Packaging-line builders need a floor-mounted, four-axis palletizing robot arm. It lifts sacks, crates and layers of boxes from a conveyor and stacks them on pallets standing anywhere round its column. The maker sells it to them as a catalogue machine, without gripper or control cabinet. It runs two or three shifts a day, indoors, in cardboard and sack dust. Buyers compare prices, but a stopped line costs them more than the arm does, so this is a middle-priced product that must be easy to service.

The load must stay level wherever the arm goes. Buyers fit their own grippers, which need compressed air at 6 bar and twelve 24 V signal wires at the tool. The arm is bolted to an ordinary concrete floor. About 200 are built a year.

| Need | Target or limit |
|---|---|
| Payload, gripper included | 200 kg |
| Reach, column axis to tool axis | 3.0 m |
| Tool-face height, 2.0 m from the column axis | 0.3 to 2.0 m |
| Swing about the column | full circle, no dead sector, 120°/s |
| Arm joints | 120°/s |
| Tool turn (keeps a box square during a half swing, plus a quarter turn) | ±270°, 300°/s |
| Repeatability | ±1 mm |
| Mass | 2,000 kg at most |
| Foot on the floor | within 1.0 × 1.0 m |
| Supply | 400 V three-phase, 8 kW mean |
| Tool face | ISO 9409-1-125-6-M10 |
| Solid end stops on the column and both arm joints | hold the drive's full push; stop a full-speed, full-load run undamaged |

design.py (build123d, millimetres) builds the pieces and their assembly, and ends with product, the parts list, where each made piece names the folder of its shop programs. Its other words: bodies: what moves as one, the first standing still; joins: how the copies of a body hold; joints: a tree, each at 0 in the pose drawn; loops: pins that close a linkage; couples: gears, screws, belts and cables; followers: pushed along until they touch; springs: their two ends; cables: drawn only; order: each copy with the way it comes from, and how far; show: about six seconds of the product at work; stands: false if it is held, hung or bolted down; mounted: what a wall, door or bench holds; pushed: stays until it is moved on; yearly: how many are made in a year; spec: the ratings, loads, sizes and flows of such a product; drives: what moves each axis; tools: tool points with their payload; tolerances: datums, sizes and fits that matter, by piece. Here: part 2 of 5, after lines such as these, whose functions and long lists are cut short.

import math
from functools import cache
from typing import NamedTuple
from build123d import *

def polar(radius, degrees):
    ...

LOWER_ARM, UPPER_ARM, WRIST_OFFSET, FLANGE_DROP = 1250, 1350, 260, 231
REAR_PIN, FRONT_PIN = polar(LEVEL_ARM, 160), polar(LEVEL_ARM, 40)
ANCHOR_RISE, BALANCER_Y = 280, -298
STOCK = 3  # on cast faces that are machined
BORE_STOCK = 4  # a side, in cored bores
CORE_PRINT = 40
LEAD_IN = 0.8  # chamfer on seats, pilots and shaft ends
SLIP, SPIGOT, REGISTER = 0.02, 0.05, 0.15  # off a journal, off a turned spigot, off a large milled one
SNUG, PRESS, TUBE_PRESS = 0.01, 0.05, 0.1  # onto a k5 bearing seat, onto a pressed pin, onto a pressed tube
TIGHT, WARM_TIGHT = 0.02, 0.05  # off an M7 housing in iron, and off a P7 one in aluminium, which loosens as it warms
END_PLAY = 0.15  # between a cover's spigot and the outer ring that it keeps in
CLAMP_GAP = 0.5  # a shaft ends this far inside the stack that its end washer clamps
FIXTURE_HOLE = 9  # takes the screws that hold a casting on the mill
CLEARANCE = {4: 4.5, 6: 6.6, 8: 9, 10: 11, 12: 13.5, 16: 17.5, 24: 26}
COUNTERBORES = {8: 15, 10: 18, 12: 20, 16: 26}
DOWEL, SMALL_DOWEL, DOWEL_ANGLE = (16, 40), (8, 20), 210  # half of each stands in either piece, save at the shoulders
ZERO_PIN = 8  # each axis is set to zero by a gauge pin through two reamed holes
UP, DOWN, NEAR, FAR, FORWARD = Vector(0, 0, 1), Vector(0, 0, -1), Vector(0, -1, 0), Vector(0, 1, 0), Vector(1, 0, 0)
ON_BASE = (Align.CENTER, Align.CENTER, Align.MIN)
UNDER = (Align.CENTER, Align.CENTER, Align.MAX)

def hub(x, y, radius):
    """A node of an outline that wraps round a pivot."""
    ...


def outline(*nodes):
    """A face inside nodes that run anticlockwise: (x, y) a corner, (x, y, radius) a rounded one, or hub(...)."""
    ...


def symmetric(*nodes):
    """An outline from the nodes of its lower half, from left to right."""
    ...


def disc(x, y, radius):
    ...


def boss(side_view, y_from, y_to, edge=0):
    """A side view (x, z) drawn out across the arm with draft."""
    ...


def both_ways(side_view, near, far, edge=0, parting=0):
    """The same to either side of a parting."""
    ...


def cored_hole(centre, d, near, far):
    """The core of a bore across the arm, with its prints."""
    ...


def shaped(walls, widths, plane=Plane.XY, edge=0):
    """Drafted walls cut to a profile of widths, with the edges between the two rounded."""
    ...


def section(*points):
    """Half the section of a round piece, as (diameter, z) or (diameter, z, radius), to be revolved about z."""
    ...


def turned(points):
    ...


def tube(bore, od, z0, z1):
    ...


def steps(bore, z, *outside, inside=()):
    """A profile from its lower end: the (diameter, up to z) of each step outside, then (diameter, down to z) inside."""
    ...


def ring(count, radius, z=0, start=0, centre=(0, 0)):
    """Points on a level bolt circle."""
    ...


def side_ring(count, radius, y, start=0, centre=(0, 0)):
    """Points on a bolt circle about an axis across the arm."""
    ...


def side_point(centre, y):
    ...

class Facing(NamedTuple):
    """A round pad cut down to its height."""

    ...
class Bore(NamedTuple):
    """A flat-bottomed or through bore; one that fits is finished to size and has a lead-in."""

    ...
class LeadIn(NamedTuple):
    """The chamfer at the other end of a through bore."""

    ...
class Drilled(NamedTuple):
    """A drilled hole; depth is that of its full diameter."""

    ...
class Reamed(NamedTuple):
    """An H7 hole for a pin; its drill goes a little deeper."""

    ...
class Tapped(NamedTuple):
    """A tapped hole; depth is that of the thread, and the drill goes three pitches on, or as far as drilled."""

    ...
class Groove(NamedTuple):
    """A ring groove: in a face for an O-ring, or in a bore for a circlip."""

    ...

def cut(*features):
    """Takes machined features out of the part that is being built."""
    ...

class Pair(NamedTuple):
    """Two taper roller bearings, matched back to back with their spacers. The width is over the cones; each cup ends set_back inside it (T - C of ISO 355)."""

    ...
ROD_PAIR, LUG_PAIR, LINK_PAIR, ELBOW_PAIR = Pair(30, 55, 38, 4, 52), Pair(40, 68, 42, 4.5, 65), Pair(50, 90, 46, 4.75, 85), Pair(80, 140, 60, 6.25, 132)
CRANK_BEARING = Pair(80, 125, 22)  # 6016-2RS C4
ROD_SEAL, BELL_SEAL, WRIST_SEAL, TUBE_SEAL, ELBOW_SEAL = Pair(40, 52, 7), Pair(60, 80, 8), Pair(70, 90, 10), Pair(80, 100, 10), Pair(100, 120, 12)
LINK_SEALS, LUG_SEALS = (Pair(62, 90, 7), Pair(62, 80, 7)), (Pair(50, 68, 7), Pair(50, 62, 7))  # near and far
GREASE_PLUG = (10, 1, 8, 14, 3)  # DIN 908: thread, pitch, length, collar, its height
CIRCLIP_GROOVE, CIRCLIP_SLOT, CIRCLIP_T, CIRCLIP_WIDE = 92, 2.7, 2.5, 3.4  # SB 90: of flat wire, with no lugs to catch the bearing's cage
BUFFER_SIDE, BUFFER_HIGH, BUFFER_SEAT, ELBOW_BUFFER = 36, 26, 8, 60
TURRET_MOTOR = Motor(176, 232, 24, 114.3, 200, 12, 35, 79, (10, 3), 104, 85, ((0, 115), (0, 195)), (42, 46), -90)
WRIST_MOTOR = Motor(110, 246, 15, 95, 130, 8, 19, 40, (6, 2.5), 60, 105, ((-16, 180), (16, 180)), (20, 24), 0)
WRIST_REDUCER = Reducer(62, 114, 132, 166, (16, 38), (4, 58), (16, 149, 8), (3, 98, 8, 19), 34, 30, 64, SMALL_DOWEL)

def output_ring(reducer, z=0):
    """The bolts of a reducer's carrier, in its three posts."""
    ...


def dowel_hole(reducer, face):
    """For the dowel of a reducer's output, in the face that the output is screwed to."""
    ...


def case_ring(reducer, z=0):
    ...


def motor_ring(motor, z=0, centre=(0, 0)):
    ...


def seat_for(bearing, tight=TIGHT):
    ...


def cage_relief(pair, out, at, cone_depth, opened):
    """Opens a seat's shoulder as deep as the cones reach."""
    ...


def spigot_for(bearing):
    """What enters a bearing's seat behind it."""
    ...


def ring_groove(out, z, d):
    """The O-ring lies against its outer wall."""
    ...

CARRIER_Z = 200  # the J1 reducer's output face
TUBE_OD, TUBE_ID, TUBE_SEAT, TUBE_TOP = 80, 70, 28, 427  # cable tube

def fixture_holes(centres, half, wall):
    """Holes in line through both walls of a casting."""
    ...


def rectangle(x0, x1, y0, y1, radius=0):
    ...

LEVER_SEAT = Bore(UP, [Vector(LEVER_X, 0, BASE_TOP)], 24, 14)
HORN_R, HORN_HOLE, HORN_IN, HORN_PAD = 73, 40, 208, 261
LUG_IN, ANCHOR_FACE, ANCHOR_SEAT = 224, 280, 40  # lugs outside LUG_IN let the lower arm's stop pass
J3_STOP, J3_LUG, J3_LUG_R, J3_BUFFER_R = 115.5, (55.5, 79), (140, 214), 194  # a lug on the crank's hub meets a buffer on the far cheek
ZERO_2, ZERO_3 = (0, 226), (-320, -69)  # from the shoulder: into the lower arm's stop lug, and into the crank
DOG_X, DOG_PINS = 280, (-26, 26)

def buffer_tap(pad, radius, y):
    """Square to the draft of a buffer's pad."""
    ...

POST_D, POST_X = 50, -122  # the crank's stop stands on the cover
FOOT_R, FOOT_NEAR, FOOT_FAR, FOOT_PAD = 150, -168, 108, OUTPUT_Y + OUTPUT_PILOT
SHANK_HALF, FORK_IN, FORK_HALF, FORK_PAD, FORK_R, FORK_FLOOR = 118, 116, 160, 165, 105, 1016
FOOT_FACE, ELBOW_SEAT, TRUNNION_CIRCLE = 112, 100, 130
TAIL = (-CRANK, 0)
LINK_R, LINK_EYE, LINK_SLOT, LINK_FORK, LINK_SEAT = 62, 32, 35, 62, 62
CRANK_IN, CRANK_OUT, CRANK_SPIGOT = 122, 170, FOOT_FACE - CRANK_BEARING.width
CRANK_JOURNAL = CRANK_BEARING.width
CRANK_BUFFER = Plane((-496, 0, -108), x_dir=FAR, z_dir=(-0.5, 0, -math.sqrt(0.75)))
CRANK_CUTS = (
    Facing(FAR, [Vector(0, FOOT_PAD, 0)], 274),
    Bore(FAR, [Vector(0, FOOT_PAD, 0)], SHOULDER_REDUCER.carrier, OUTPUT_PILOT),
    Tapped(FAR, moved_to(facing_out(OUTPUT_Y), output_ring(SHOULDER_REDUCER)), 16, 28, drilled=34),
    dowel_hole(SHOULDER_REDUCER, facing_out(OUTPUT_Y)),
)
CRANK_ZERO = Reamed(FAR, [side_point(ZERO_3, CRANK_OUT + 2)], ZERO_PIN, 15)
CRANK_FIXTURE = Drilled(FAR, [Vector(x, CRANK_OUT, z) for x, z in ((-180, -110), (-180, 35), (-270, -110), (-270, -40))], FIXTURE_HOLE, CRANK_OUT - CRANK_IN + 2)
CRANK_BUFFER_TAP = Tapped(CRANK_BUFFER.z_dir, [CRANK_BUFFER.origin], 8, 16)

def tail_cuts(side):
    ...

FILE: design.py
@cache
def crank_casting():
    heel, keel = (CRANK_BUFFER.from_local_coords((0, along)) for along in (-34, 107))
    side = outline(hub(0, 0, FOOT_R), (-315, -28, 110), hub(*TAIL, LINK_R + 1), (heel.X, heel.Z, 14), (keel.X, keel.Z, 120))
    plan = outline((-600, 2 - LINK_FORK), (-372, 2 - LINK_FORK, 25), (-362, 50, 30), (-298, CRANK_IN, 40), (200, CRANK_IN), (200, CRANK_OUT), (-320, CRANK_OUT, 70), (-435, LINK_FORK - 2, 30), (-600, LINK_FORK - 2))
    slot = outline((-620, -70), (-488, -70, 30), (-400, -122, 30), (-330, -122), (-330, 120), (-620, 120))
    lug = outline(*[(*polar(J3_LUG_R[r], angle), 3) for r, angle in ((0, J3_LUG[0]), (1, J3_LUG[0]), (1, sum(J3_LUG) / 2), (0, J3_LUG[1] + 15))])
    with BuildPart() as crank:
        add(shaped(both_ways(side, -70, 200), plan, Plane.XY, 6))
        add(both_ways(slot, -LINK_SLOT, LINK_SLOT, 6), mode=Mode.SUBTRACT)
        add(boss(disc(0, 0, 132), CRANK_OUT - 2, FOOT_PAD + STOCK))
        add(boss(lug, CRANK_IN + 1, CRANK_OUT - 1, 2))
        add(boss(disc(*ZERO_3, 14), CRANK_OUT - 25, CRANK_ZERO.at[0].Y))
        add(boss(disc(0, 0, 50), CRANK_IN + 2, CRANK_SPIGOT - STOCK))
        add(boss(disc(0, 0, 26), CRANK_SPIGOT - STOCK, CRANK_OUT - 22, 12), mode=Mode.SUBTRACT)
        for y in (-1, 1):
            add(boss(disc(*TAIL, 46), y * (LINK_FORK - 4), y * (LINK_FORK + STOCK)))
    return crank.part


def make_crank():
    journal = CRANK_BEARING.bore + SNUG
    with BuildPart() as crank:
        add(crank_casting())
        waste = section((0, 0), (journal - 2 * LEAD_IN, 0), (journal, LEAD_IN), (journal, CRANK_JOURNAL), (110, CRANK_JOURNAL), (110, -10), (0, -10))
        add(Plane((0, CRANK_SPIGOT, 0), z_dir=FAR) * Solid.revolve(waste, 360, Axis.Z), mode=Mode.SUBTRACT)
        cut(*CRANK_CUTS, *tail_cuts(-1), *tail_cuts(1), CRANK_ZERO, CRANK_FIXTURE, CRANK_BUFFER_TAP)
    return crank.part


# ======== Drive link: origin on its lower pin
LINK_HALF, LINK_PINS = 26, [(0, 0), (0, LOWER_ARM)]
LINK_SHOULDER = LINK_SEALS[1].od
LINK_FACES = [Facing(FAR * side, [side_point(p, side * LINK_EYE) for p in LINK_PINS], 2 * LINK_R) for side in (-1, 1)]
LINK_PASSAGE = Bore(FAR, LINK_FACES[1].at, LINK_SHOULDER, 2 * LINK_EYE + 0.5, opened=72)
LINK_RELIEF = cage_relief(LINK_PAIR, NEAR, LINK_FACES[0].at, LINK_EYE + LINK_PAIR.width / 2, LINK_SHOULDER)
LINK_BORE = Bore(NEAR, LINK_FACES[0].at, seat_for(LINK_PAIR), LINK_EYE + LINK_PAIR.cups / 2, opened=LINK_SHOULDER)
LINK_GROOVE = Groove(NEAR, [side_point(p, -LINK_PAIR.cups / 2 - CIRCLIP_SLOT) for p in LINK_PINS], LINK_PAIR.od - 2, CIRCLIP_GROOVE, CIRCLIP_SLOT)
LINK_HOLE = Bore(FAR, [Vector(-2, LINK_EYE, 950)], 30, LINK_EYE + LINK_HALF + 1, fit=False)
LINK_FIXTURE = Drilled(FAR, [Vector(-8, LINK_HALF, z) for z in (170, 1080)], FIXTURE_HOLE, 2 * LINK_HALF + 2)


@cache
def drive_link_casting():
    side = outline(hub(0, 0, LINK_R), (49, 150, 600), (49, 1100, 600), hub(*LINK_PINS[1], LINK_R), (-95, 460, 3500))
    with BuildPart() as link:
        add(both_ways(side, -LINK_HALF, LINK_HALF, 5))
        for pin in LINK_PINS:
            add(both_ways(disc(*pin, LINK_R - 6), -LINK_EYE - STOCK, LINK_EYE + STOCK))
    return link.part


def make_drive_link():
    with BuildPart() as link:
        add(drive_link_casting())
        cut(*LINK_FACES, LINK_PASSAGE, LINK_RELIEF, LINK_BORE, LINK_GROOVE, LINK_HOLE, LINK_FIXTURE)
    return link.part


# ======== Upper arm: origin on the elbow
WRIST = (UPPER_ARM, 0)
UPPER_HALF, UPPER_WALL, HUB_R, HUB_FACE = 96, 14, 118, 100
SLEEVE_HALF = 28  # between the elbow's bearings; the near one stands on its shoulder, and the far one is free of it
SLEEVE_LAND, SLEEVE_RELIEF = 132, 14  # two lands centre the sleeve until the shaft is in
HUB_PAD_Z, HUB_CLAMP_SCREWS = -128, (-30, 56)  # the lines enter under the hub, where the elbow moves them least
HUB_CLAMP_TAPS = Tapped(DOWN, [Vector(x, 0, HUB_PAD_Z) for x in HUB_CLAMP_SCREWS], 6, 16)
NOSE_R, NOSE_IN, NOSE_HALF, NOSE_FACE = 66, 63, 119, 124
ELBOW_COVER_CIRCLE, WRIST_COVER_CIRCLE = 204, 110
UNDER_TAIL, THROAT = 11, (135, 100)
UNDER_SLOPE = math.degrees(math.atan2(THROAT[1], UPPER_ARM - THROAT[0]) + math.asin((NOSE_R + 2) / math.dist(THROAT, WRIST)))
UNDERSIDE = Vector(1, 0, 0).rotate(Axis.Y, UNDER_SLOPE)
TAIL_STOP = Plane((-262, 0, UNDER_TAIL), x_dir=FORWARD, z_dir=DOWN)
THROAT_PAD = 42  # its buffers meet the lower arm 63 degrees down
THROAT_STOP = Plane(side_point(THROAT, 0) + UNDERSIDE * 135, x_dir=UNDERSIDE, z_dir=FAR.cross(UNDERSIDE))
ELBOW_BUFFER_TAPS = [buffer_tap(seat, 0, side * (ELBOW_BUFFER + 1) / 2) for seat in (TAIL_STOP, THROAT_STOP.offset(THROAT_PAD)) for side in (-1, 1)]  # two abreast, one on each draft
UPPER_FIXTURE = fixture_holes([(-240, 95), (420, 150), (480, 140), (1150, 30)], UPPER_HALF, UPPER_WALL + 2)


def hub_cuts(side):
    at = [Vector(0, side * HUB_FACE, 0)]
    return (
        Facing(FAR * side, at, 2 * HUB_R - 4),
        Bore(FAR * side, at, seat_for(ELBOW_PAIR, WARM_TIGHT), HUB_FACE - SLEEVE_HALF - ELBOW_PAIR.set_back + (side > 0), opened=SLEEVE_LAND),
        Bore(FAR * side, at, SLEEVE_LAND, HUB_FACE - SLEEVE_RELIEF + 2, fit=False, opened=SLEEVE_LAND - 10),
        Tapped(FAR * side, side_ring(12, ELBOW_COVER_CIRCLE / 2, side * HUB_FACE, 15), 6, 16),
    )


def nose_cuts(side):
    at = [side_point(WRIST, side * NOSE_FACE)]
    return Facing(FAR * side, at, 2 * NOSE_R), Bore(FAR * side, at, seat_for(LINK_PAIR, WARM_TIGHT), NOSE_FACE - NOSE_IN + 1, opened=LINK_PAIR.od - 3 * BORE_STOCK), Tapped(FAR * side, side_ring(6, WRIST_COVER_CIRCLE / 2, side * NOSE_FACE, 0, WRIST), 6, 16)


@cache
def upper_arm_outer():
    side = outline(hub(*TAIL, LINK_R + 1), (-420, UNDER_TAIL, 60), (-127, UNDER_TAIL, 12), hub(0, 0, HUB_R + 2), (*THROAT, 80), hub(*WRIST, NOSE_R + 2), (27, 306, 1050))
    plan = symmetric((-600, 2 - LINK_FORK), (-384, 2 - LINK_FORK, 40), (-330, -108, 30), (-262, -UPPER_HALF, 150), (1205, -UPPER_HALF, 100), (1278, -NOSE_HALF, 100), (1450, -NOSE_HALF))
    pad = [THROAT_STOP.from_local_coords((x, 0, z)) for x, z in ((26, -4), (-26, -4), (-20, THROAT_PAD), (20, THROAT_PAD))]
    with BuildPart() as arm:
        add(shaped(both_ways(side, -150, 150), plan, Plane.XY, 10))
        add(both_ways(outline(*[(p.X, p.Z) for p in pad]), -ELBOW_BUFFER - 3, ELBOW_BUFFER + 3, 1.5))
        add(both_ways(outline((-44, HUB_PAD_Z, 6), (70, HUB_PAD_Z, 6), (76, -80), (-50, -80)), -34, 34, 3))
        for y in (-1, 1):
            add(boss(disc(0, 0, HUB_R - 5), y * (UPPER_HALF - 12), y * (HUB_FACE + STOCK)))
            add(boss(disc(*TAIL, 46), y * (LINK_FORK - 4), y * (LINK_FORK + STOCK)))
            add(boss(disc(*WRIST, NOSE_R - 2), y * (NOSE_HALF - 12), y * (NOSE_FACE + STOCK)))
    return arm.part


@cache
def upper_arm_hollow():
    side = outline((-300, UNDER_TAIL + 24, 20), (-135, UNDER_TAIL + 24, 15), (-85, 115, 60), (140, 122, 200), (1240, -33, 15), (1240, 68, 15), (27, 290, 1030), (-300, 139, 20))
    with BuildPart() as room:
        add(both_ways(side, UPPER_WALL - UPPER_HALF, UPPER_HALF - UPPER_WALL, 8))
        add(both_ways(outline(hub(0, 0, HUB_R - UPPER_WALL), (128, 135, 10), (-112, 135, 10)), -72, 72, 6))
        add(both_ways(rectangle(-16, 38, HUB_PAD_Z - CORE_PRINT, -70, 8), -25, 25, 6))
        add(both_ways(disc(0, 0, ELBOW_PAIR.od / 2 + 18), -UPPER_HALF, UPPER_HALF), mode=Mode.SUBTRACT)
        for foot, high in ((THROAT_STOP.origin, 68), (TAIL_STOP.origin, 56)):  # a rib from wall to wall behind each buffer
            add(both_ways(rectangle(foot.X - 12, foot.X + 12, foot.Z, foot.Z + high, 10), -UPPER_HALF, UPPER_HALF), mode=Mode.SUBTRACT)
        add(both_ways(outline((-378, UNDER_TAIL + 24, 12), (-280, UNDER_TAIL + 24, 12), (-280, 138, 12), (-402, 85, 12)), -46, 46, 6))
        add(both_ways(rectangle(-338, -280, UNDER_TAIL + 24, 112, 12), -78, 78, 8))
        add(both_ways(rectangle(UPPER_ARM - 91, UPPER_ARM - 60, -38, 56, 10), -90, 90, 8))
        add(cored_hole(WRIST, LINK_PAIR.od - 2, -NOSE_FACE, NOSE_FACE))
        add(both_ways(rectangle(UPPER_ARM - 92, UPPER_ARM + 130, -130, 140, 20), -NOSE_IN, NOSE_IN, 8))
        add(both_ways(rectangle(UPPER_ARM - 150, UPPER_ARM - 60, -22, 52, 12), -45, 45, 8))
        add(both_ways(outline((-620, -120), (-352, -120), (-352, -2, 10), (-412, 32, 30), (-440, 130), (-620, 130)), -LINK_SLOT, LINK_SLOT, 6))
        add(both_ways(rectangle(-215, -140, -60, 70, 12), -40, 40, 8))  # holds the core
        add(both_ways(disc(0, 0, SLEEVE_LAND / 2 - 2), -HUB_FACE - 45, HUB_FACE + 45))
        add(both_ways(disc(0, 0, SLEEVE_LAND / 2 + 4), -SLEEVE_RELIEF, SLEEVE_RELIEF))
    return room.part


def make_upper_arm():
    with BuildPart() as arm:
        add(upper_arm_outer())
        add(upper_arm_hollow(), mode=Mode.SUBTRACT)
        for side in (-1, 1):
            cut(*hub_cuts(side), *nose_cuts(side), *tail_cuts(side))
        cut(*ELBOW_BUFFER_TAPS, HUB_CLAMP_TAPS, *UPPER_FIXTURE)
    return arm.part


# ======== Levelling linkage. A pin is fast in each plain eye, and turns in a housing of HOUSING thickness.
ROD_DEPTH, ROD_T, ROD_EYE, ROD_GAP, HOUSING = 50, 36, 50, 6, 60
ROD_SHOULDER = 10  # where the cones begin, behind the seal
TOP_ROD_Y, REAR_ROD_Y = 175, 268  # their near faces
BELL_HUB, BELL_HUB_R, BELL_R = (172, 244), 86, 72
BELL_FRONT_Y, BELL_REAR_Y = TOP_ROD_Y + ROD_T + ROD_GAP, REAR_ROD_Y + ROD_T + ROD_GAP
BELL_SHOULDER, BELL_COVER_CIRCLE = 184, 108
CAP_CIRCLE, BELL_CAP_CIRCLE = 68, 74


def housing_cuts(pin, rod_side, way, screws, circle, tight=TIGHT):
    """The bearing housing of a rod pivot, from its face toward the rod to its cap, which lies along way."""
    cap_y = rod_side + way * HOUSING
    at = [side_point(pin, cap_y)]
    return (
        Facing(FAR * -way, [side_point(pin, rod_side)], 2 * ROD_EYE + 2),
        Facing(FAR * way, at, 2 * ROD_EYE + 2),
        Bore(FAR * way, at, seat_for(ROD_PAIR, tight), HOUSING - ROD_SHOULDER - ROD_PAIR.set_back),
        Bore(FAR * way, at, ROD_SEAL.od, HOUSING + 1),
        LeadIn(FAR * -way, [side_point(pin, rod_side)], ROD_SEAL.od),
        Tapped(FAR * way, side_ring(screws, circle / 2, cap_y, 45 if screws == 4 else 0, pin), 6, 15),
    )


def eye_cuts(pin):
    near, far = [side_point(pin, 0)], [side_point(pin, ROD_T)]
    return Facing(NEAR, near, 2 * ROD_EYE + 2), Facing(FAR, far, 2 * ROD_EYE + 2), Bore(FAR, far, ROD_PAIR.bore, ROD_T + 1), LeadIn(NEAR, near, ROD_PAIR.bore)


def housing_pads(pin, rod_side, way):
    middle = rod_side + way * HOUSING / 2
    return boss(disc(*pin, 46), middle, rod_side - way * STOCK) + boss(disc(*pin, 47), middle, rod_side + way * (HOUSING + STOCK))


BELL_FRONT_CUTS = housing_cuts(FRONT_PIN, BELL_FRONT_Y, 1, 6, BELL_CAP_CIRCLE)
BELL_REAR_CUTS = housing_cuts(REAR_PIN, BELL_REAR_Y, 1, 6, BELL_CAP_CIRCLE)
BELL_HUB_CUTS = (
    Facing(NEAR, [Vector(0, BELL_HUB[0], 0)], 130),
    Facing(FAR, [Vector(0, BELL_HUB[1], 0)], 132),
    Bore(FAR, [Vector(0, BELL_HUB[1], 0)], BELL_SEAL.od, BELL_HUB[1] - BELL_HUB[0] + 1, opened=BELL_SEAL.od - 2 * BORE_STOCK),
    cage_relief(LINK_PAIR, FAR, [Vector(0, BELL_HUB[1], 0)], BELL_HUB[1] - BELL_SHOULDER, BELL_SEAL.od),
    Bore(FAR, [Vector(0, BELL_HUB[1], 0)], seat_for(LINK_PAIR), BELL_HUB[1] - BELL_SHOULDER - LINK_PAIR.set_back),
    LeadIn(NEAR, [Vector(0, BELL_HUB[0], 0)], BELL_SEAL.od),
    Tapped(FAR, side_ring(6, BELL_COVER_CIRCLE / 2, BELL_HUB[1], 30), 6, 15),
)
BELL_FIXTURE = Drilled(FAR, [side_point(polar(r, angle), y + HOUSING) for angle, y in ((40, BELL_FRONT_Y), (160, BELL_REAR_Y)) for r in (360, 385)], FIXTURE_HOLE, HOUSING + 10)
BELL_PLAN = Plane.XY.rotated((0, -10, 0))  # parallel to the line between the two arms' middles


def bell_steps(inside):
    """How the bell crank steps outward from its hub to both pins, so far inside its near faces."""
    hub_y, front, rear = BELL_HUB[0] + 3 + inside, BELL_FRONT_Y + 3 + inside, BELL_REAR_Y + 3 + inside
    return (-600, rear), (-290, rear, 70), (-105, hub_y, 60), (85, hub_y, 90), (190, front, 90), (600, front)


@cache
def bell_crank_casting():
    side = outline(hub(0, 0, BELL_HUB_R), hub(*FRONT_PIN, BELL_R + 1), (*polar(BELL_R / math.sin(math.radians(60)), 100), 250), hub(*REAR_PIN, BELL_R + 3))
    plan = outline(*bell_steps(0), *bell_steps(HOUSING - 6)[::-1])
    with BuildPart() as crank:
        add(shaped(boss(side, BELL_HUB[0], 400), plan, BELL_PLAN, 8))
        add(boss(disc(0, 0, 62), BELL_HUB[0] + 20, BELL_HUB[0] - STOCK))
        add(boss(disc(0, 0, 63), BELL_HUB[0] + 30, BELL_HUB[1] + STOCK))
        add(housing_pads(FRONT_PIN, BELL_FRONT_Y, 1))
        add(housing_pads(REAR_PIN, BELL_REAR_Y, 1))
    return crank.part


def make_bell_crank():
    with BuildPart() as crank:
        add(bell_crank_casting())
        cut(*BELL_HUB_CUTS, *BELL_FRONT_CUTS, *BELL_REAR_CUTS, BELL_FIXTURE)
    return crank.part


# Both rods: origin on the first pin, in the near face
REAR_ROD_BOW, REAR_ROD_KNEES = -151, (320, 915)
REAR_ROD_CUTS = (*housing_cuts((0, 0), 0, 1, 4, CAP_CIRCLE), *eye_cuts((0, LOWER_ARM)))
REAR_ROD_FIXTURE = Drilled(FAR, [Vector(x, ROD_T, z) for x, z in ((-47, 100), (REAR_ROD_BOW, 625), (-45, 1150))], FIXTURE_HOLE, ROD_T + 2)
TOP_ROD_CUTS = (*eye_cuts((0, 0)), *eye_cuts((UPPER_ARM, 0)))
TOP_ROD_FIXTURE = Drilled(FAR, [Vector(x, ROD_T, 0) for x in (100, UPPER_ARM - 100)], FIXTURE_HOLE, ROD_T + 2)


def rod_casting(shank, pins, thicknesses):
    with BuildPart() as rod:
        add(both_ways(shank, 1, ROD_T - 1, 4, ROD_T / 2))
        for pin, thick in zip(pins, thicknesses):
            add(both_ways(disc(*pin, ROD_EYE), -STOCK, thick + STOCK, 0, ROD_T / 2))
    return rod.part


@cache
def rear_rod_casting():
    half, (low, high) = ROD_DEPTH / 2, REAR_ROD_KNEES
    skew = half / math.cos(math.atan2(-REAR_ROD_BOW, low))
    shank = outline((-skew, 0), (skew, 0), (REAR_ROD_BOW + half, low + 5, 80), (REAR_ROD_BOW + half, high - 5, 80), (skew, LOWER_ARM), (-skew, LOWER_ARM), (REAR_ROD_BOW - half, high + 5, 130), (REAR_ROD_BOW - half, low - 5, 130))
    return rod_casting(shank, LINK_PINS, (HOUSING, ROD_T))


def make_rear_rod():
    with BuildPart() as rod:
        add(rear_rod_casting())
        cut(*REAR_ROD_CUTS, REAR_ROD_FIXTURE)
    return rod.part


@cache
def top_rod_casting():
    return rod_casting(rectangle(0, UPPER_ARM, -ROD_DEPTH / 2, ROD_DEPTH / 2), [(0, 0), (UPPER_ARM, 0)], (ROD_T, ROD_T))


def make_top_rod():
    with BuildPart() as rod:
        add(top_rod_casting())
        cut(*TOP_ROD_CUTS, TOP_ROD_FIXTURE)
    return rod.part


# ======== Wrist housing: origin on the wrist pin
TONGUE_R, TONGUE_HALF, TONGUE_FACE, TONGUE_SLOT = 60, 55, 58, 24  # slot for the cables
TONGUE_HUB = 43  # runs unbroken through the slot, and takes the squeeze of the shaft's screws
TUB_R, TUB_BOTTOM, TUB_RIM, TUB_WALL, TUB_FLOOR, TUB_BOSS, TUB_BLEND = 135, -140, -103, 18, -120, -150, 8
WRIST_HORN_Y, WRIST_HORN_R = TOP_ROD_Y - ROD_GAP, 52
J4 = (WRIST_OFFSET, 0)
ADAPTER_D, ADAPTER_T, ADAPTER_CIRCLE = 176, 18, 160
TONGUE_CUTS = [(Facing(FAR * side, [Vector(0, side * TONGUE_FACE, 0)], 90), Bore(FAR * side, [Vector(0, side * TONGUE_FACE, 0)], LINK_PAIR.bore, TONGUE_FACE + 1)) for side in (-1, 1)]
WRIST_HORN_CUTS = housing_cuts(FRONT_PIN, WRIST_HORN_Y, -1, 4, CAP_CIRCLE, WARM_TIGHT)
CASE_4_CUTS = (
    Facing(DOWN, [Vector(*J4, TUB_BOSS)], 184),
    Bore(DOWN, [Vector(*J4, TUB_BOSS)], WRIST_REDUCER.case, TUB_FLOOR - TUB_BOSS + STOCK + 1, opened=WRIST_REDUCER.case - 2 * BORE_STOCK),
    Tapped(DOWN, [p + Vector(*J4) for p in case_ring(WRIST_REDUCER, TUB_BOSS)], 8, 17),
)
ADAPTER_CUTS = (Facing(UP, [Vector(*J4, TUB_FLOOR)], ADAPTER_D + 8), Tapped(UP, ring(4, ADAPTER_CIRCLE / 2, TUB_FLOOR, 11.25, J4), 8, 20))
ADAPTER_GROOVE = ring_groove(UP, TUB_FLOOR, 147)._replace(at=ADAPTER_CUTS[0].at)
WRIST_CLAMP = Plane((90, 0, -25), x_dir=FAR, z_dir=(0.8, 0, -0.6))  # grips the lines in the tongue's slot
WRIST_CLAMP_SCREW = -16
WRIST_CLAMP_HOLE = Drilled(FAR, [WRIST_CLAMP.from_local_coords((TONGUE_HALF, WRIST_CLAMP_SCREW))], CLEARANCE[6], TONGUE_HALF - TONGUE_SLOT + 1)
WRIST_DRAINS = Drilled(UP, [Vector(*J4, TUB_FLOOR - 2) + Vector(*polar(106, a)) for a in (-30, -70, -110, -150)], FIXTURE_HOLE, 24)
AIR_PORT = Tapped(UP, [Vector(J4[0] - 104, 0, TUB_FLOOR - 2)], 10, 21, fine=1)  # for the gripper
TOOL_PORT = Tapped(DOWN, [Vector(124, 0, TUB_BOTTOM)], 16, 21, fine=1.5)  # for the gripper's signals
WRIST_ZERO = Reamed(DOWN, [Vector(J4[0], 113, TUB_BOTTOM)], ZERO_PIN, 12)  # in line with the tool face's pin hole; the gauge is screwed to that face
WRIST_FIXTURE = Drilled(FAR, [Vector(x, WRIST_HORN_Y, z) for x, z in ((310, 190), (265, 130), (300, 90))], FIXTURE_HOLE, 80)


def horn_section(z, out, thick, nose):
    """The far wall of the wrist at one height: it wraps round the motor at its foot, and is flat under the eye."""
    front = WRIST_OFFSET + TUB_R
    return Wire.make_polygon([(x, y, z) for x, y in (
        (20, TONGUE_SLOT + 2), (152, TONGUE_SLOT + 2), (198, out - thick), (305, out - thick), (front - 16 * (out - nose) / 105, nose - 14 - (thick - 14) * (1 - (out - nose) / 105)), (front + 1, nose), (318, out), (186, out), (142, TONGUE_HALF - 1), (20, TONGUE_HALF - 1))])


@cache
def wrist_casting():
    front, top = WRIST_OFFSET + TUB_R, FRONT_PIN[1] - 45
    low_side = outline(hub(0, 0, TONGUE_R), (100, TUB_BOTTOM - 4), (front + 20, TUB_BOTTOM - 4), (front + 20, TUB_RIM), (292, TUB_RIM, 120))
    tub_plan = outline((-80, -TONGUE_HALF), (130, -TONGUE_HALF, 30), hub(*J4, TUB_R), (392, 32), (318, 124), (186, 124), (140, TONGUE_HALF - 8), (-80, TONGUE_HALF - 8))
    high_side = outline((22, 0), (95, TUB_BOTTOM + 1), (front + 20, TUB_BOTTOM + 1), (front + 20, FRONT_PIN[1]), (295, FRONT_PIN[1]), (135, 18, 85), (22, 54))
    well = disc(*J4, TUB_R - TUB_WALL) & outline((100, -200), (500, -200), (500, -130), (305, 101), (198, 101), (100, -50))
    horn = Solid.make_loft([horn_section(TUB_BOTTOM - 5, 125, 22, 20), horn_section(TUB_RIM, 125, 22, 20), horn_section(top, WRIST_HORN_Y - 4, 42, WRIST_HORN_Y - 4), horn_section(FRONT_PIN[1] + 1, WRIST_HORN_Y - 4, 42, WRIST_HORN_Y - 4)], ruled=True)
    with BuildPart() as wrist:
        extrude(Pos(0, 0, TUB_BOTTOM) * tub_plan, 210)
        fillet(wrist.edges().group_by(Axis.Z)[0].filter_by(lambda edge: edge.center().Y < 0 < edge.center().X), TUB_BLEND)
        extrude(Plane.XZ * low_side, 200, both=True, mode=Mode.INTERSECT)
        extrude(Plane.XZ * outline(hub(0, 0, TONGUE_R), (90, TUB_BOTTOM, 10), (135, TUB_BOTTOM), (135, -20)), TONGUE_HALF, both=True)
        add(horn & boss(high_side, 0, 200))
        add(boss(disc(*FRONT_PIN, WRIST_HORN_R), WRIST_HORN_Y - HOUSING + 3, WRIST_HORN_Y - 3, 3))
        add(housing_pads(FRONT_PIN, WRIST_HORN_Y, -1))
        extrude(Pos(0, 0, TUB_FLOOR - 2) * well, 210, mode=Mode.SUBTRACT)
        extrude(Plane.XZ * outline((-90, 25), (100, TUB_FLOOR - 2), (180, TUB_FLOOR - 2), (180, 100), (-90, 100)), TONGUE_SLOT, both=True, mode=Mode.SUBTRACT)
        add(both_ways(disc(0, 0, TONGUE_HUB), -TONGUE_FACE - STOCK, TONGUE_FACE + STOCK))
        with Locations((*J4, TUB_BOSS - STOCK)):
            Cylinder(ADAPTER_D / 2 + 2, TUB_FLOOR - TUB_BOSS + 2 * STOCK, align=ON_BASE)
            Cylinder(90, TUB_BOTTOM - TUB_BOSS + 2 * STOCK, align=ON_BASE)
            Cylinder(WRIST_REDUCER.case / 2 - BORE_STOCK, 60, align=ON_BASE, mode=Mode.SUBTRACT)
    return wrist.part


def make_wrist_housing():
    with BuildPart() as wrist:
        add(wrist_casting())
        cut(*TONGUE_CUTS[0], *TONGUE_CUTS[1], *WRIST_HORN_CUTS, *CASE_4_CUTS, *ADAPTER_CUTS, ADAPTER_GROOVE, WRIST_DRAINS, AIR_PORT, TOOL_PORT, WRIST_ZERO, WRIST_FIXTURE, WRIST_CLAMP_HOLE)
    return wrist.part


# ======== Balancer: origin on its axis, level with the elbow


class Spring(NamedTuple):
    wire: float
    od: float
    coils: float
    foot: float
    head: float
    preload: float  # it is this much longer when free


BARREL_D, BARREL_BORE, BARREL_END, BARREL_FLOOR = 224, 200, -779, 26
COLLAR_D, COLLAR_Z, HEAD_Z = 254, (-192, -165), (-108, -86)
LUG_R, LUG_HALF, LUG_WEB, HEAD_CIRCLE, HEAD_RECESS = 55, 30, 26, 228, 204
BARREL_TURN = 67.5  # its plug boss looks this far forward of the near side
ROD_D, GUIDE_OD, GUIDE_LENGTH, GUIDE_BOSS = 45, 68, 60, 82
SEAT_Z, SEAT_STEP, SEAT_TOP = BARREL_END + BARREL_FLOOR, 10, -120  # the springs stand on steps in the barrel's floor
# Long and soft, 39 N/mm together: 9.7 kN upright and 18.9 kN at 75 degrees, which all but carries the empty arm.
OUTER_SPRING = Spring(20, 192, 13.5, SEAT_Z, SEAT_TOP - 2 * SEAT_STEP, 260)
INNER_SPRING = Spring(15, 140, 17.5, SEAT_Z + SEAT_STEP, SEAT_TOP - 3 * SEAT_STEP, 230)
OUTER_PILOT, INNER_PILOT = (spring.od - 2 * spring.wire - 2 for spring in (OUTER_SPRING, INNER_SPRING))
HEAD_SEAT = Bore(UP, [Vector(0, 0, HEAD_Z[0])], HEAD_RECESS, 8, opened=BARREL_BORE)
HEAD_TAPS = Tapped(UP, ring(8, HEAD_CIRCLE / 2, HEAD_Z[0]), 10, 22)
GUIDE_CUTS = (Facing(DOWN, [Vector(0, 0, BARREL_END - 2)], 80), Bore(DOWN, [Vector(0, 0, BARREL_END - 2)], GUIDE_OD, GUIDE_LENGTH + 3, opened=GUIDE_OD - 9))
BARREL_VENTS = Tapped(DOWN, ring(4, 47, BARREL_END - 2, 45), GREASE_PLUG[0], 12, fine=GREASE_PLUG[1], drilled=BARREL_FLOOR + 2 * SEAT_STEP + 6)
BARREL_PLUG_TAP = Tapped(NEAR, [Vector(0, -COLLAR_D / 2 - 3, -138)], GREASE_PLUG[0], 12, fine=GREASE_PLUG[1], drilled=34)
HEAD_HOLES = Drilled(UP, ring(8, HEAD_CIRCLE / 2, HEAD_Z[1] + 2, BARREL_TURN), CLEARANCE[10], HEAD_Z[1] - HEAD_Z[0] + 14)
HEAD_COUNTERBORES = Bore(UP, HEAD_HOLES.at, COUNTERBORES[10], 13, fit=False, opened=CLEARANCE[10])
LUG_CUTS = (Facing(NEAR, [Vector(0, -LUG_HALF, 0)], 100), Bore(NEAR, [Vector(0, -LUG_HALF, 0)], LUG_SEALS[1].od, 2 * LUG_HALF),
            cage_relief(LUG_PAIR, NEAR, [Vector(0, -LUG_HALF, 0)], LUG_HALF + LUG_PAIR.width / 2, LUG_SEALS[1].od),
            Bore(NEAR, [Vector(0, -LUG_HALF, 0)], seat_for(LUG_PAIR), LUG_HALF + LUG_PAIR.cups / 2, opened=LUG_SEALS[1].od))


@cache
def barrel_outer():
    top = HEAD_Z[0] + STOCK
    with BuildPart() as barrel:
        revolve(section((0, BARREL_END - 20), (BARREL_D, BARREL_END - 20), (BARREL_D, COLLAR_Z[0], 8), (COLLAR_D, COLLAR_Z[1], 4), (COLLAR_D, 0), (0, 0)), Axis.Z)
        add(both_ways(rectangle(-COLLAR_D, COLLAR_D, BARREL_END - 1.5, top + 2.5), -COLLAR_D, COLLAR_D), mode=Mode.INTERSECT)
        fillet([e for e in barrel.edges().filter_by(GeomType.ELLIPSE) if e.center().Z < COLLAR_Z[0]], 4)
        revolve(section((0, BARREL_END - 2 - STOCK), (76, BARREL_END - 2 - STOCK), (79, BARREL_END + 2), (0, BARREL_END + 2)), Axis.Z)
        add(boss(disc(0, BARREL_PLUG_TAP.at[0].Z, 21), 18 - COLLAR_D / 2, BARREL_PLUG_TAP.at[0].Y, 2))
    return barrel.part


@cache
def barrel_hollow():
    guide_top, step, pilot = BARREL_END + GUIDE_LENGTH - 2, INNER_SPRING.foot, INNER_SPRING.foot + SEAT_STEP
    cored = GUIDE_CUTS[1].opened
    with BuildPart() as room:
        revolve(section((0, BARREL_END - 61), (cored, BARREL_END - 60), (cored, guide_top), (GUIDE_BOSS, guide_top, 3), (GUIDE_BOSS + 1, pilot, 1), (INNER_PILOT - 2, pilot, 1), (INNER_PILOT - 2, step, 2),
                        (OUTER_PILOT - 2, step, 1), (OUTER_PILOT - 2, SEAT_Z, 2), (BARREL_BORE, SEAT_Z, 3), (BARREL_BORE, HEAD_Z[0] + 120), (0, HEAD_Z[0] + 123)), Axis.Z)
    return room.part


def make_balancer_barrel():
    with BuildPart() as barrel:
        add(barrel_outer())
        add(barrel_hollow(), mode=Mode.SUBTRACT)
        split(bisect_by=Plane.XY.offset(HEAD_Z[0]), keep=Keep.BOTTOM)
        cut(HEAD_SEAT, HEAD_TAPS, *GUIDE_CUTS, BARREL_VENTS, BARREL_PLUG_TAP)
    return barrel.part


HEAD_SPIGOT = 6


@cache
def balancer_head_casting():
    pocket = (outline((-56, HEAD_Z[1] + 6), (56, HEAD_Z[1] + 6), (49, -20), (-49, -20)) - disc(0, 0, LUG_R + 5)).face()
    with BuildPart() as head:
        Cylinder(COLLAR_D / 2, 200, align=UNDER)
        add(both_ways(rectangle(-COLLAR_D, COLLAR_D, HEAD_Z[0] - HEAD_SPIGOT - 5.5, HEAD_Z[1] + 2.5), -COLLAR_D, COLLAR_D), mode=Mode.INTERSECT)
        add(both_ways(outline((-68, HEAD_Z[1] - 8), (68, HEAD_Z[1] - 8), hub(0, 0, LUG_R)), 8 - LUG_HALF, LUG_HALF - 8, 4))
        for side in (-1, 1):
            add(boss(pocket.fillet_2d(3, pocket.vertices()), side * (LUG_HALF - 7), side * LUG_WEB / 2, 2), mode=Mode.SUBTRACT)
        add(both_ways(disc(0, 0, LUG_R - 7), -LUG_HALF - STOCK, LUG_HALF - 1))
    return head.part


def make_balancer_head():
    spigot, low = HEAD_RECESS - REGISTER, HEAD_Z[0] - HEAD_SPIGOT
    with BuildPart() as head:
        add(balancer_head_casting())
        revolve(section((0, low), (spigot - 2 * LEAD_IN, low), (spigot, low + LEAD_IN), (spigot, HEAD_Z[0]), (300, HEAD_Z[0]), (300, 100), (0, 100)), Axis.Z, mode=Mode.INTERSECT)
        cut(HEAD_HOLES, HEAD_COUNTERBORES, *LUG_CUTS)
    return head.part

# ======== Turned pieces. Shafts, sleeves and washers are hidden in the pivots


def journal(pair):
    return pair.bore - SLIP


def turned_piece(profile, *features):
    with BuildPart() as piece:
        revolve(turned(profile), Axis.Z)
        cut(*features)
    return piece.part


def end_thread(profile, d, depth, top=True):
    z = (max if top else min)(p[1] for p in profile)
    return Tapped(UP if top else DOWN, [Vector(0, 0, z)], d, depth)


def cover_profile(pair, bore, reach, od, thick):
    """A ring cover: its spigot reaches into the bearing's seat, past the cage, and stops just short of the cup."""
    spigot = spigot_for(pair)
    return steps(pair.cage, END_PLAY - reach - pair.set_back, (spigot, 0), (od, thick), inside=[(bore, 1 - reach)])


def cover_holes(count, circle, thick, start=0):
    return Drilled(UP, ring(count, circle / 2, thick, start), CLEARANCE[6], thick + 1)


# Elbow: z is the distance from the arm's middle plane
SHAFT_HEAD, SHAFT_STEP, COVER_THICK = FORK_PAD - 10, 150, 7
ELBOW_STACK = SLEEVE_HALF + ELBOW_PAIR.width
BELL_STACK = BELL_SHOULDER + LINK_PAIR.width
ELBOW_SHAFT = steps(0, -SHAFT_HEAD, (ELBOW_SEAT - SLIP, -ELBOW_STACK), (ELBOW_PAIR.bore + SNUG, SHAFT_STEP), (journal(LINK_PAIR), BELL_STACK - CLAMP_GAP))
ELBOW_SHAFT_TAP = end_thread(ELBOW_SHAFT, 16, 28, top=False)
BELL_WASHER_TAPS = Tapped(UP, ring(2, 13, BELL_STACK - CLAMP_GAP, 90), 10, 23)
ELBOW_SLEEVE = steps(ELBOW_PAIR.bore + 0.1, -SLEEVE_HALF, (96, 4 - SLEEVE_HALF), (SLEEVE_LAND - 1.5, SLEEVE_HALF - 4), (96, SLEEVE_HALF))
ELBOW_COLLAR = steps(ELBOW_PAIR.bore + SNUG + SLIP, ELBOW_STACK, (ELBOW_SEAT - SLIP, FORK_PAD + 3), (BELL_SEAL.bore, BELL_SHOULDER), inside=[(LINK_PAIR.bore, SHAFT_STEP + 3)])
ELBOW_COVER = cover_profile(ELBOW_PAIR, ELBOW_SEAL.od, HUB_FACE - ELBOW_STACK, 224, COVER_THICK)
ELBOW_COVER_HOLES = cover_holes(12, ELBOW_COVER_CIRCLE, COVER_THICK, 15)
BELL_COVER = cover_profile(LINK_PAIR, BELL_SEAL.od, BELL_HUB[1] - BELL_STACK, 124, COVER_THICK)
BELL_COVER_HOLES = cover_holes(6, BELL_COVER_CIRCLE, COVER_THICK, 30)
BELL_WASHER_T = BELL_HUB[1] + COVER_THICK + 1 - BELL_STACK
BELL_WASHER = tube(0, BELL_SEAL.bore, 0, BELL_WASHER_T)
BELL_WASHER_HOLES = Drilled(UP, ring(2, 13, BELL_WASHER_T, 90), CLEARANCE[10], BELL_WASHER_T + 1)
BELL_WASHER_COUNTERBORES = Bore(UP, BELL_WASHER_HOLES.at, COUNTERBORES[10], 11, fit=False, opened=CLEARANCE[10])
LUG_STACK = (-BALANCER_Y - LUG_PAIR.width / 2, -BALANCER_Y + LUG_PAIR.width / 2)
TRUNNION_FACE = FORK_PAD + 22
TRUNNION = steps(CLEARANCE[16], SHAFT_HEAD, (ELBOW_SEAT - SPIGOT, FORK_PAD), (162, TRUNNION_FACE), (90, 250), (74, -BALANCER_Y - LUG_HALF - 1), (LUG_SEALS[0].bore, LUG_STACK[0]), (journal(LUG_PAIR), LUG_STACK[1] - CLAMP_GAP))
TRUNNION_HOLES = Drilled(UP, ring(8, TRUNNION_CIRCLE / 2, TRUNNION_FACE), CLEARANCE[10], TRUNNION_FACE - FORK_PAD + 1)
TRUNNION_COUNTERBORES = Bore(UP, TRUNNION_HOLES.at, COUNTERBORES[10], 11, fit=False, opened=CLEARANCE[10])
LUG_WASHER_T = 16
LUG_WASHER = steps(CLEARANCE[16], 0, (LUG_SEALS[0].bore, LUG_HALF + 1 - LUG_PAIR.width / 2), (74, LUG_WASHER_T))


def make_elbow_shaft():
    return turned_piece(ELBOW_SHAFT, ELBOW_SHAFT_TAP, BELL_WASHER_TAPS)


def make_elbow_sleeve():
    return turned_piece(ELBOW_SLEEVE)


def make_elbow_collar():
    return turned_piece(ELBOW_COLLAR)


def make_elbow_cover():
    return turned_piece(ELBOW_COVER, ELBOW_COVER_HOLES)


def make_bell_crank_cover():
    return turned_piece(BELL_COVER, BELL_COVER_HOLES)


def make_bell_crank_washer():
    return turned_piece(BELL_WASHER, BELL_WASHER_HOLES, BELL_WASHER_COUNTERBORES)


def make_trunnion():
    return turned_piece(TRUNNION, TRUNNION_HOLES, TRUNNION_COUNTERBORES)


def make_trunnion_washer():
    return turned_piece(LUG_WASHER)


# Drive link pivots: the pin is pressed into the far ear, and the cap draws pin and inner rings together
LINK_CAP_T, LINK_SCREW_R = 14, 15
LINK_PIN = steps(0, 1 - LINK_FORK, (LINK_PAIR.bore + SNUG, LINK_PAIR.width / 2), (LINK_SEAT + PRESS, LINK_FORK + 2 * END_PLAY), (76, LINK_FORK + 8))
LINK_PIN_TAPS = Tapped(DOWN, ring(3, LINK_SCREW_R, 1 - LINK_FORK, 90), 8, 18)
LINK_CAP = steps(LINK_PAIR.bore + SNUG + SLIP, LINK_PAIR.width / 2 - LINK_FORK, (LINK_SEAT - SLIP, 0), (86, LINK_CAP_T), inside=[(0, 0)])
LINK_CAP_HOLES = Drilled(UP, ring(3, LINK_SCREW_R, LINK_CAP_T, 90), CLEARANCE[8], LINK_CAP_T + 1)
LINK_CAP_COUNTERBORES = Bore(UP, LINK_CAP_HOLES.at, COUNTERBORES[8], 8.5, fit=False, opened=CLEARANCE[8])


def make_link_pin():
    return turned_piece(LINK_PIN, LINK_PIN_TAPS)


def make_link_cap():
    return turned_piece(LINK_CAP, LINK_CAP_HOLES, LINK_CAP_COUNTERBORES)


# Rod pivots: z = 0 is a housing's face toward its rod
ROD_STACK, CAP_T, WASHER_T = ROD_SHOULDER + ROD_PAIR.width, 8, 5
ROD_PIN = steps(0, -ROD_GAP - ROD_T - 6, (46, -ROD_GAP - ROD_T), (journal(ROD_PAIR), ROD_STACK - CLAMP_GAP))
ROD_SLEEVE = tube(ROD_PAIR.bore, ROD_SEAL.bore, -ROD_GAP, ROD_SHOULDER)
END_WASHER = tube(CLEARANCE[10], 44, 0, WASHER_T)
HORN_PIN = steps(0, HORN_IN + 2 - REAR_ROD_Y, (HORN_HOLE + PRESS, HORN_PAD - REAR_ROD_Y), (48, -2), (ROD_SEAL.bore, ROD_SHOULDER), (journal(ROD_PAIR), ROD_STACK - CLAMP_GAP))
ROD_END = Pair(35, 86, 25)  # SI 35: bore, eye, width of the ball
ANCHOR_STACK = -BALANCER_Y + ROD_END.width / 2
ANCHOR_PIN = steps(0, LUG_IN + 2, (ANCHOR_SEAT + PRESS, ANCHOR_FACE), (46, ANCHOR_STACK - ROD_END.width), (journal(ROD_END), ANCHOR_STACK - CLAMP_GAP))
PIN_THREAD = (10, 20)
HORN_PIN_TAPS, ANCHOR_PIN_TAPS = ([end_thread(pin, *PIN_THREAD, top) for top in (False, True)] for pin in (HORN_PIN, ANCHOR_PIN))
RETAINING_WASHER = tube(CLEARANCE[10], 56, 0, WASHER_T)  # draws each of these two pins against its shoulder


def cap_profile(od):
    return steps(ROD_PAIR.cage, END_PLAY + ROD_STACK - ROD_PAIR.set_back - HOUSING, (spigot_for(ROD_PAIR), 0), (od, CAP_T), inside=[(0, 4)])


ROD_CAP, ROD_CAP_HOLES = cap_profile(CAP_CIRCLE + 13), cover_holes(4, CAP_CIRCLE, CAP_T, 45)
BELL_CAP, BELL_CAP_HOLES = cap_profile(BELL_CAP_CIRCLE + 14), cover_holes(6, BELL_CAP_CIRCLE, CAP_T)


def make_rod_pin():
    return turned_piece(ROD_PIN, end_thread(ROD_PIN, *PIN_THREAD))


def make_horn_pin():
    return turned_piece(HORN_PIN, *HORN_PIN_TAPS)


def make_anchor_pin():
    return turned_piece(ANCHOR_PIN, *ANCHOR_PIN_TAPS)


def make_rod_sleeve():
    return turned_piece(ROD_SLEEVE)


def make_end_washer():
    return turned_piece(END_WASHER)


def make_retaining_washer():
    return turned_piece(RETAINING_WASHER)


def make_rod_cap():
    return turned_piece(ROD_CAP, ROD_CAP_HOLES)


def make_bell_crank_cap():
    return turned_piece(BELL_CAP, BELL_CAP_HOLES)


# Wrist pivot and J4
WRIST_STACK = (NOSE_IN + WRIST_SEAL.width + 1, NOSE_IN + WRIST_SEAL.width + 1 + LINK_PAIR.width)
WRIST_SHAFT = tube(0, journal(LINK_PAIR), CLAMP_GAP - WRIST_STACK[1], WRIST_STACK[1] - CLAMP_GAP)
WRIST_SHAFT_TAPS = [end_thread(WRIST_SHAFT, 12, 26, top) for top in (False, True)]
WRIST_COLLAR = tube(LINK_PAIR.bore, WRIST_SEAL.bore, TONGUE_FACE, WRIST_STACK[0])
WRIST_WASHER_T = 8
WRIST_WASHER = tube(CLEARANCE[12], 64, 0, WRIST_WASHER_T)
WRIST_COVER = steps(LINK_PAIR.cage, END_PLAY + WRIST_STACK[1] - LINK_PAIR.set_back - NOSE_FACE, (spigot_for(LINK_PAIR), 0), (126, COVER_THICK), (90, 12), (62, 20), (18, 23), inside=[(0, 17), (40, 6), (80, WRIST_STACK[1] + 1 - NOSE_FACE)])
WRIST_COVER_HOLES = cover_holes(6, WRIST_COVER_CIRCLE, COVER_THICK)
WRIST_COVER_JACK = Tapped(UP, ring(1, WRIST_COVER_CIRCLE / 2, COVER_THICK, 150), 6, COVER_THICK + 2)  # a screw in it lifts the cover
ADAPTER = steps(WRIST_MOTOR.pilot, -5, (WRIST_REDUCER.case - SPIGOT, 0), (ADAPTER_D, ADAPTER_T))
ADAPTER_HOLES = Drilled(UP, [Vector(p.X - WRIST_OFFSET, p.Y, ADAPTER_T) for p in ADAPTER_CUTS[1].at], CLEARANCE[8], ADAPTER_T + 1)
ADAPTER_TAPS = Tapped(UP, motor_ring(WRIST_MOTOR, ADAPTER_T), 8, 12, drilled=14.5)
GREASE_4_TAPS = Tapped(UP, ring(2, 63, ADAPTER_T), GREASE_PLUG[0], 10, fine=GREASE_PLUG[1])  # inlet and vent
GREASE_4_HOLES = Drilled(UP, GREASE_4_TAPS.at, 4, ADAPTER_T + 6)
OUTPUT_4_Z = TUB_BOSS - WRIST_REDUCER.flange_z[1]
TOOL_SEAT = OUTPUT_4_Z + FLANGE_DROP
# ISO 9409-1-125-6-M10: rim 160 h8, pilot 80 H7, six M10 and a 10 H7 pin hole on a circle of 125
TOOL_PILOT = 9
TOOL_FLANGE = steps(80, 0, (160, TOOL_SEAT - 3), (WRIST_REDUCER.case, TOOL_SEAT + 3), inside=[(WRIST_REDUCER.carrier, TOOL_SEAT), (0, TOOL_PILOT)])
TOOL_TAPS = Tapped(DOWN, ring(6, 62.5), 10, 18)
TOOL_DOWEL = Reamed(DOWN, ring(1, 62.5, 0, 90), 10, 14)
FLANGE_DOWEL = dowel_hole(WRIST_REDUCER, Plane.XY.offset(TOOL_SEAT))
TOOL_HOLES = Drilled(DOWN, output_ring(WRIST_REDUCER), CLEARANCE[8], TOOL_SEAT + 1)
TOOL_COUNTERBORES = Bore(DOWN, TOOL_HOLES.at, COUNTERBORES[8], TOOL_SEAT - 18, fit=False, opened=CLEARANCE[8])
# J4's grease leaves through the carrier's hollow, at a plug sunk in the pilot's floor
DRAIN_4_SPOT = Bore(DOWN, [Vector(0, 0, TOOL_PILOT)], COUNTERBORES[10], GREASE_PLUG[4] + 1, fit=False)
DRAIN_4_TAP = Tapped(DOWN, [DRAIN_4_SPOT.at[0] + UP * DRAIN_4_SPOT.depth], GREASE_PLUG[0], 12, fine=GREASE_PLUG[1], drilled=TOOL_SEAT - TOOL_PILOT)


def make_wrist_shaft():
    return turned_piece(WRIST_SHAFT, *WRIST_SHAFT_TAPS)


def make_wrist_collar():
    return turned_piece(WRIST_COLLAR)


def make_wrist_washer():
    return turned_piece(WRIST_WASHER)


def make_wrist_cover():
    return turned_piece(WRIST_COVER, WRIST_COVER_HOLES, WRIST_COVER_JACK)


def make_motor_adapter():
    return turned_piece(ADAPTER, ADAPTER_HOLES, ADAPTER_TAPS, GREASE_4_TAPS, GREASE_4_HOLES)


def make_tool_flange():
    return turned_piece(TOOL_FLANGE, TOOL_TAPS, TOOL_DOWEL, FLANGE_DOWEL, TOOL_HOLES, TOOL_COUNTERBORES, DRAIN_4_SPOT, DRAIN_4_TAP)


# J1 gears and cable tube
MODULE, PINION_TEETH, WHEEL_TEETH, BACKLASH = 2.5, 26, 102, 0.1
SHAFT_SHOULDER = -4  # where a motor's shaft steps up
PINION_Z = (-TURRET_MOTOR.shaft_length - 1, -52)
PINION = steps(TURRET_MOTOR.shaft, PINION_Z[0], (MODULE * (PINION_TEETH + 2), PINION_Z[1]), (55, SHAFT_SHOULDER))
KEYWAY_TO = TURRET_MOTOR.shaft / 2 + TURRET_MOTOR.key[1] + 0.3
WHEEL_Z, WHEEL_T, WHEEL_WEB, WHEEL_BORE, WHEEL_CIRCLE = 350, 25, 17, 100, 118
WHEEL = steps(WHEEL_BORE, 0, (MODULE * (WHEEL_TEETH + 2), WHEEL_T), inside=[(210, WHEEL_WEB)])
WHEEL_HOLES = Drilled(UP, ring(6, WHEEL_CIRCLE / 2, WHEEL_WEB), CLEARANCE[8], WHEEL_WEB + 1)
CABLE_TUBE = tube(TUBE_ID, TUBE_OD + TUBE_PRESS, CARRIER_Z - TUBE_SEAT, TUBE_TOP)


def tooth_gap(teeth):
    """One gap between involute teeth of 20 degrees, next to a tooth that lies on +x."""
    pitch = MODULE * teeth / 2
    base, root, tip = pitch * math.cos(math.radians(20)), pitch - 1.25 * MODULE, pitch + 1.2 * MODULE

    def involute(radius):
        angle = math.acos(min(base / radius, 1))
        return math.tan(angle) - angle

    radii = [max(base, root) + (tip - max(base, root)) * k / 5 for k in range(6)]
    halves = [math.degrees((math.pi * MODULE / 2 + BACKLASH) / (2 * pitch) + involute(r) - involute(pitch)) for r in radii]
    flanks = [[Vector(*polar(r, 180 / teeth + side * half)) for r, half in zip(radii, halves)] for side in (-1, 1)]
    feet = [Vector(*polar(root, 180 / teeth + side * halves[0])) for side in (-1, 1)] if base > root else []
    floor = Wire.make_polygon([flanks[0][0], *feet, flanks[1][0]], close=False).edges()
    return Face(Wire([*floor, *map(Edge.make_spline, flanks), Edge.make_line(flanks[0][-1], flanks[1][-1])]))


def make_pinion():
    width = TURRET_MOTOR.key[0]
    with BuildPart() as pinion:
        revolve(turned(PINION), Axis.Z)
        with PolarLocations(0, PINION_TEETH):
            add(Solid.extrude(Pos(0, 0, PINION_Z[0]) * tooth_gap(PINION_TEETH), UP * (PINION_Z[1] - PINION_Z[0])), mode=Mode.SUBTRACT)
        extrude(rectangle(0, KEYWAY_TO, -width / 2, width / 2), PINION_Z[0], mode=Mode.SUBTRACT)  # DIN 6885 keyway
    return pinion.part


def make_centre_wheel():
    with BuildPart() as wheel:
        revolve(turned(WHEEL), Axis.Z)
        with PolarLocations(0, WHEEL_TEETH):
            add(Solid.extrude(tooth_gap(WHEEL_TEETH), UP * WHEEL_T), mode=Mode.SUBTRACT)
        cut(WHEEL_HOLES)
    return wheel.part


def make_cable_tube():
    return turned_piece(CABLE_TUBE)


# Inside the balancer. To pin or unpin it, a split spacer between guide tube and nut takes the springs' pull.
ROD_END_Z, ROD_END_LENGTH, ROD_THREAD, NUT_HIGH = ANCHOR_RISE - LOWER_ARM, 125, (36, 3), 31
ROD_Z = (ROD_END_Z + ROD_END_LENGTH + NUT_HIGH, INNER_SPRING.head)
STUD_Z = (ROD_END_Z + ROD_END_LENGTH - 50, ROD_Z[0] + 49)
SEAT_SCREW_Z = SEAT_TOP - 17
MOVING_SEAT = steps(ROD_D, ROD_Z[1] - 15, (INNER_PILOT, INNER_SPRING.head), (OUTER_PILOT, OUTER_SPRING.head), (195, SEAT_TOP), inside=[(COUNTERBORES[16], SEAT_SCREW_Z), (CLEARANCE[16], ROD_Z[1])])
# The rod runs in two sleeves far apart, which carry the unit's weight when it lies level; the tube between them is packed with grease.
GUIDE_SLEEVE, WIPER, GUIDE_Z = Pair(ROD_D, 55, 50), Pair(ROD_D, 55, 7), (BARREL_END - 12, BARREL_END + 248)
SLEEVE_Z = (GUIDE_Z[0] + WIPER.width + 2, GUIDE_Z[1] - GUIDE_SLEEVE.width)
GUIDE_TUBE = steps(GUIDE_SLEEVE.od, GUIDE_Z[0], (76, BARREL_END - 2), (GUIDE_OD + TUBE_PRESS, BARREL_END - 2 + GUIDE_LENGTH), (GUIDE_OD - 2, GUIDE_Z[1]),
                   inside=[(GUIDE_SLEEVE.od, SLEEVE_Z[1]), (50, SLEEVE_Z[0] + GUIDE_SLEEVE.width)])
ROD_GROUND = ROD_D - 0.12  # before its chrome; the lower sleeve closes when the tube is pressed into the barrel
ROD_TAPS = (Tapped(DOWN, [Vector(0, 0, ROD_Z[0])], ROD_THREAD[0], 56, fine=ROD_THREAD[1]), Tapped(UP, [Vector(0, 0, ROD_Z[1])], 16, 32))


def make_moving_spring_seat():
    return turned_piece(MOVING_SEAT)


def make_guide_tube():
    return turned_piece(GUIDE_TUBE)


def make_guide_sleeve():
    return turned_piece(tube(GUIDE_SLEEVE.bore + SPIGOT, GUIDE_SLEEVE.od, 0, GUIDE_SLEEVE.width))


def make_balancer_rod():
    with BuildPart() as rod:
        revolve(section(*tube(0, ROD_GROUND, *ROD_Z)), Axis.Z)
        cut(*ROD_TAPS)
    return rod.part


def spring_tube(spring):
    with BuildPart() as coils:
        revolve(section(*tube(spring.od - 2 * spring.wire, spring.od, 0, spring.head - spring.foot)), Axis.Z)
    return coils.part


def make_outer_spring():
    return spring_tube(OUTER_SPRING)


def make_inner_spring():
    return spring_tube(INNER_SPRING)


# ======== J1 stop: the dog swings the lever against a buffer, so the turret passes 180 degrees each way
# All stops hold three times their drive's peak torque. A blow at speed bends the dog's finger or crushes a buffer, which is then replaced.
DOG_BLOCK, DOG_FINGER, DOG_HIGH, DOG_CORNER = (32, 78), (62, 24, 26), 43, 10  # origin on its underside
DOG_HOLE = Drilled(DOWN, [Vector()], CLEARANCE[16], DOG_HIGH + 1)
DOG_COUNTERBORE = Bore(DOWN, DOG_HOLE.at, COUNTERBORES[16], 20, fit=False, opened=CLEARANCE[16])
DOG_PIN_HOLES = Reamed(UP, [Vector(0, y, DOG_HIGH) for y in DOG_PINS], DOWEL[0], DOWEL[1] / 2 + 1)  # blind, so that no pin drops out
LEVER_ARM, LEVER_T, LEVER_HUB, LEVER_POST, LEVER_HIGH = 85, 15.5, 22, 30, 35
LEVER_PIVOT, LEVER_THREAD, LEVER_HEAD = (LEVER_SEAT.d, 30), 27, (36, 16, 12)  # ISO 7379; its shoulder stands in a seat in the base
LEVER_HOLE = Reamed(UP, [Vector(0, 0, LEVER_T)], LEVER_PIVOT[0], LEVER_T + 1)


def dog_plan():
    (x, y), (reach, width, _) = DOG_BLOCK, DOG_FINGER
    return symmetric((-x / 2, -y / 2, 8), (x / 2, -y / 2, 8), (x / 2, -width / 2, DOG_CORNER), (reach, -width / 2, 2))


def lever_plan():
    return outline(hub(0, 0, LEVER_HUB), hub(-LEVER_ARM, 0, LEVER_POST / 2 + 2))


def make_stop_dog():
    with BuildPart() as dog:
        extrude(dog_plan(), DOG_HIGH)
        with Locations((DOG_BLOCK[0] / 2, 0, DOG_FINGER[2])):
            Box(DOG_FINGER[0], DOG_BLOCK[1], DOG_HIGH, align=(Align.MIN, Align.CENTER, Align.MIN), mode=Mode.SUBTRACT)
        cut(DOG_HOLE, DOG_COUNTERBORE, DOG_PIN_HOLES)
    return dog.part


def make_stop_lever():
    with BuildPart() as lever:
        extrude(lever_plan(), LEVER_T)
        with Locations((-LEVER_ARM, 0)):
            Cylinder(LEVER_POST / 2, LEVER_HIGH, align=ON_BASE)
        cut(LEVER_HOLE)
    return lever.part


# ======== J3 stop: the crank's buffer meets this post at -22 degrees
POST_HIGH, POST_GRIP = 71, 54
STOP_POST = steps(CLEARANCE[12], 0, (POST_D, POST_HIGH), inside=[(COUNTERBORES[12], POST_GRIP)])


def make_stop_post():
    return turned_piece(STOP_POST)


# ======== Sheet pieces
SHEET, PLATE_T, PLATE_SIZE, AIR_HOLE, AIR_X = 3.04, 6.35, (404, 124), 16.5, 69


class Inlet(NamedTuple):
    """A flanged housing in the connector plate."""

    x: float
    cut_out: tuple
    screws: tuple
    behind: float
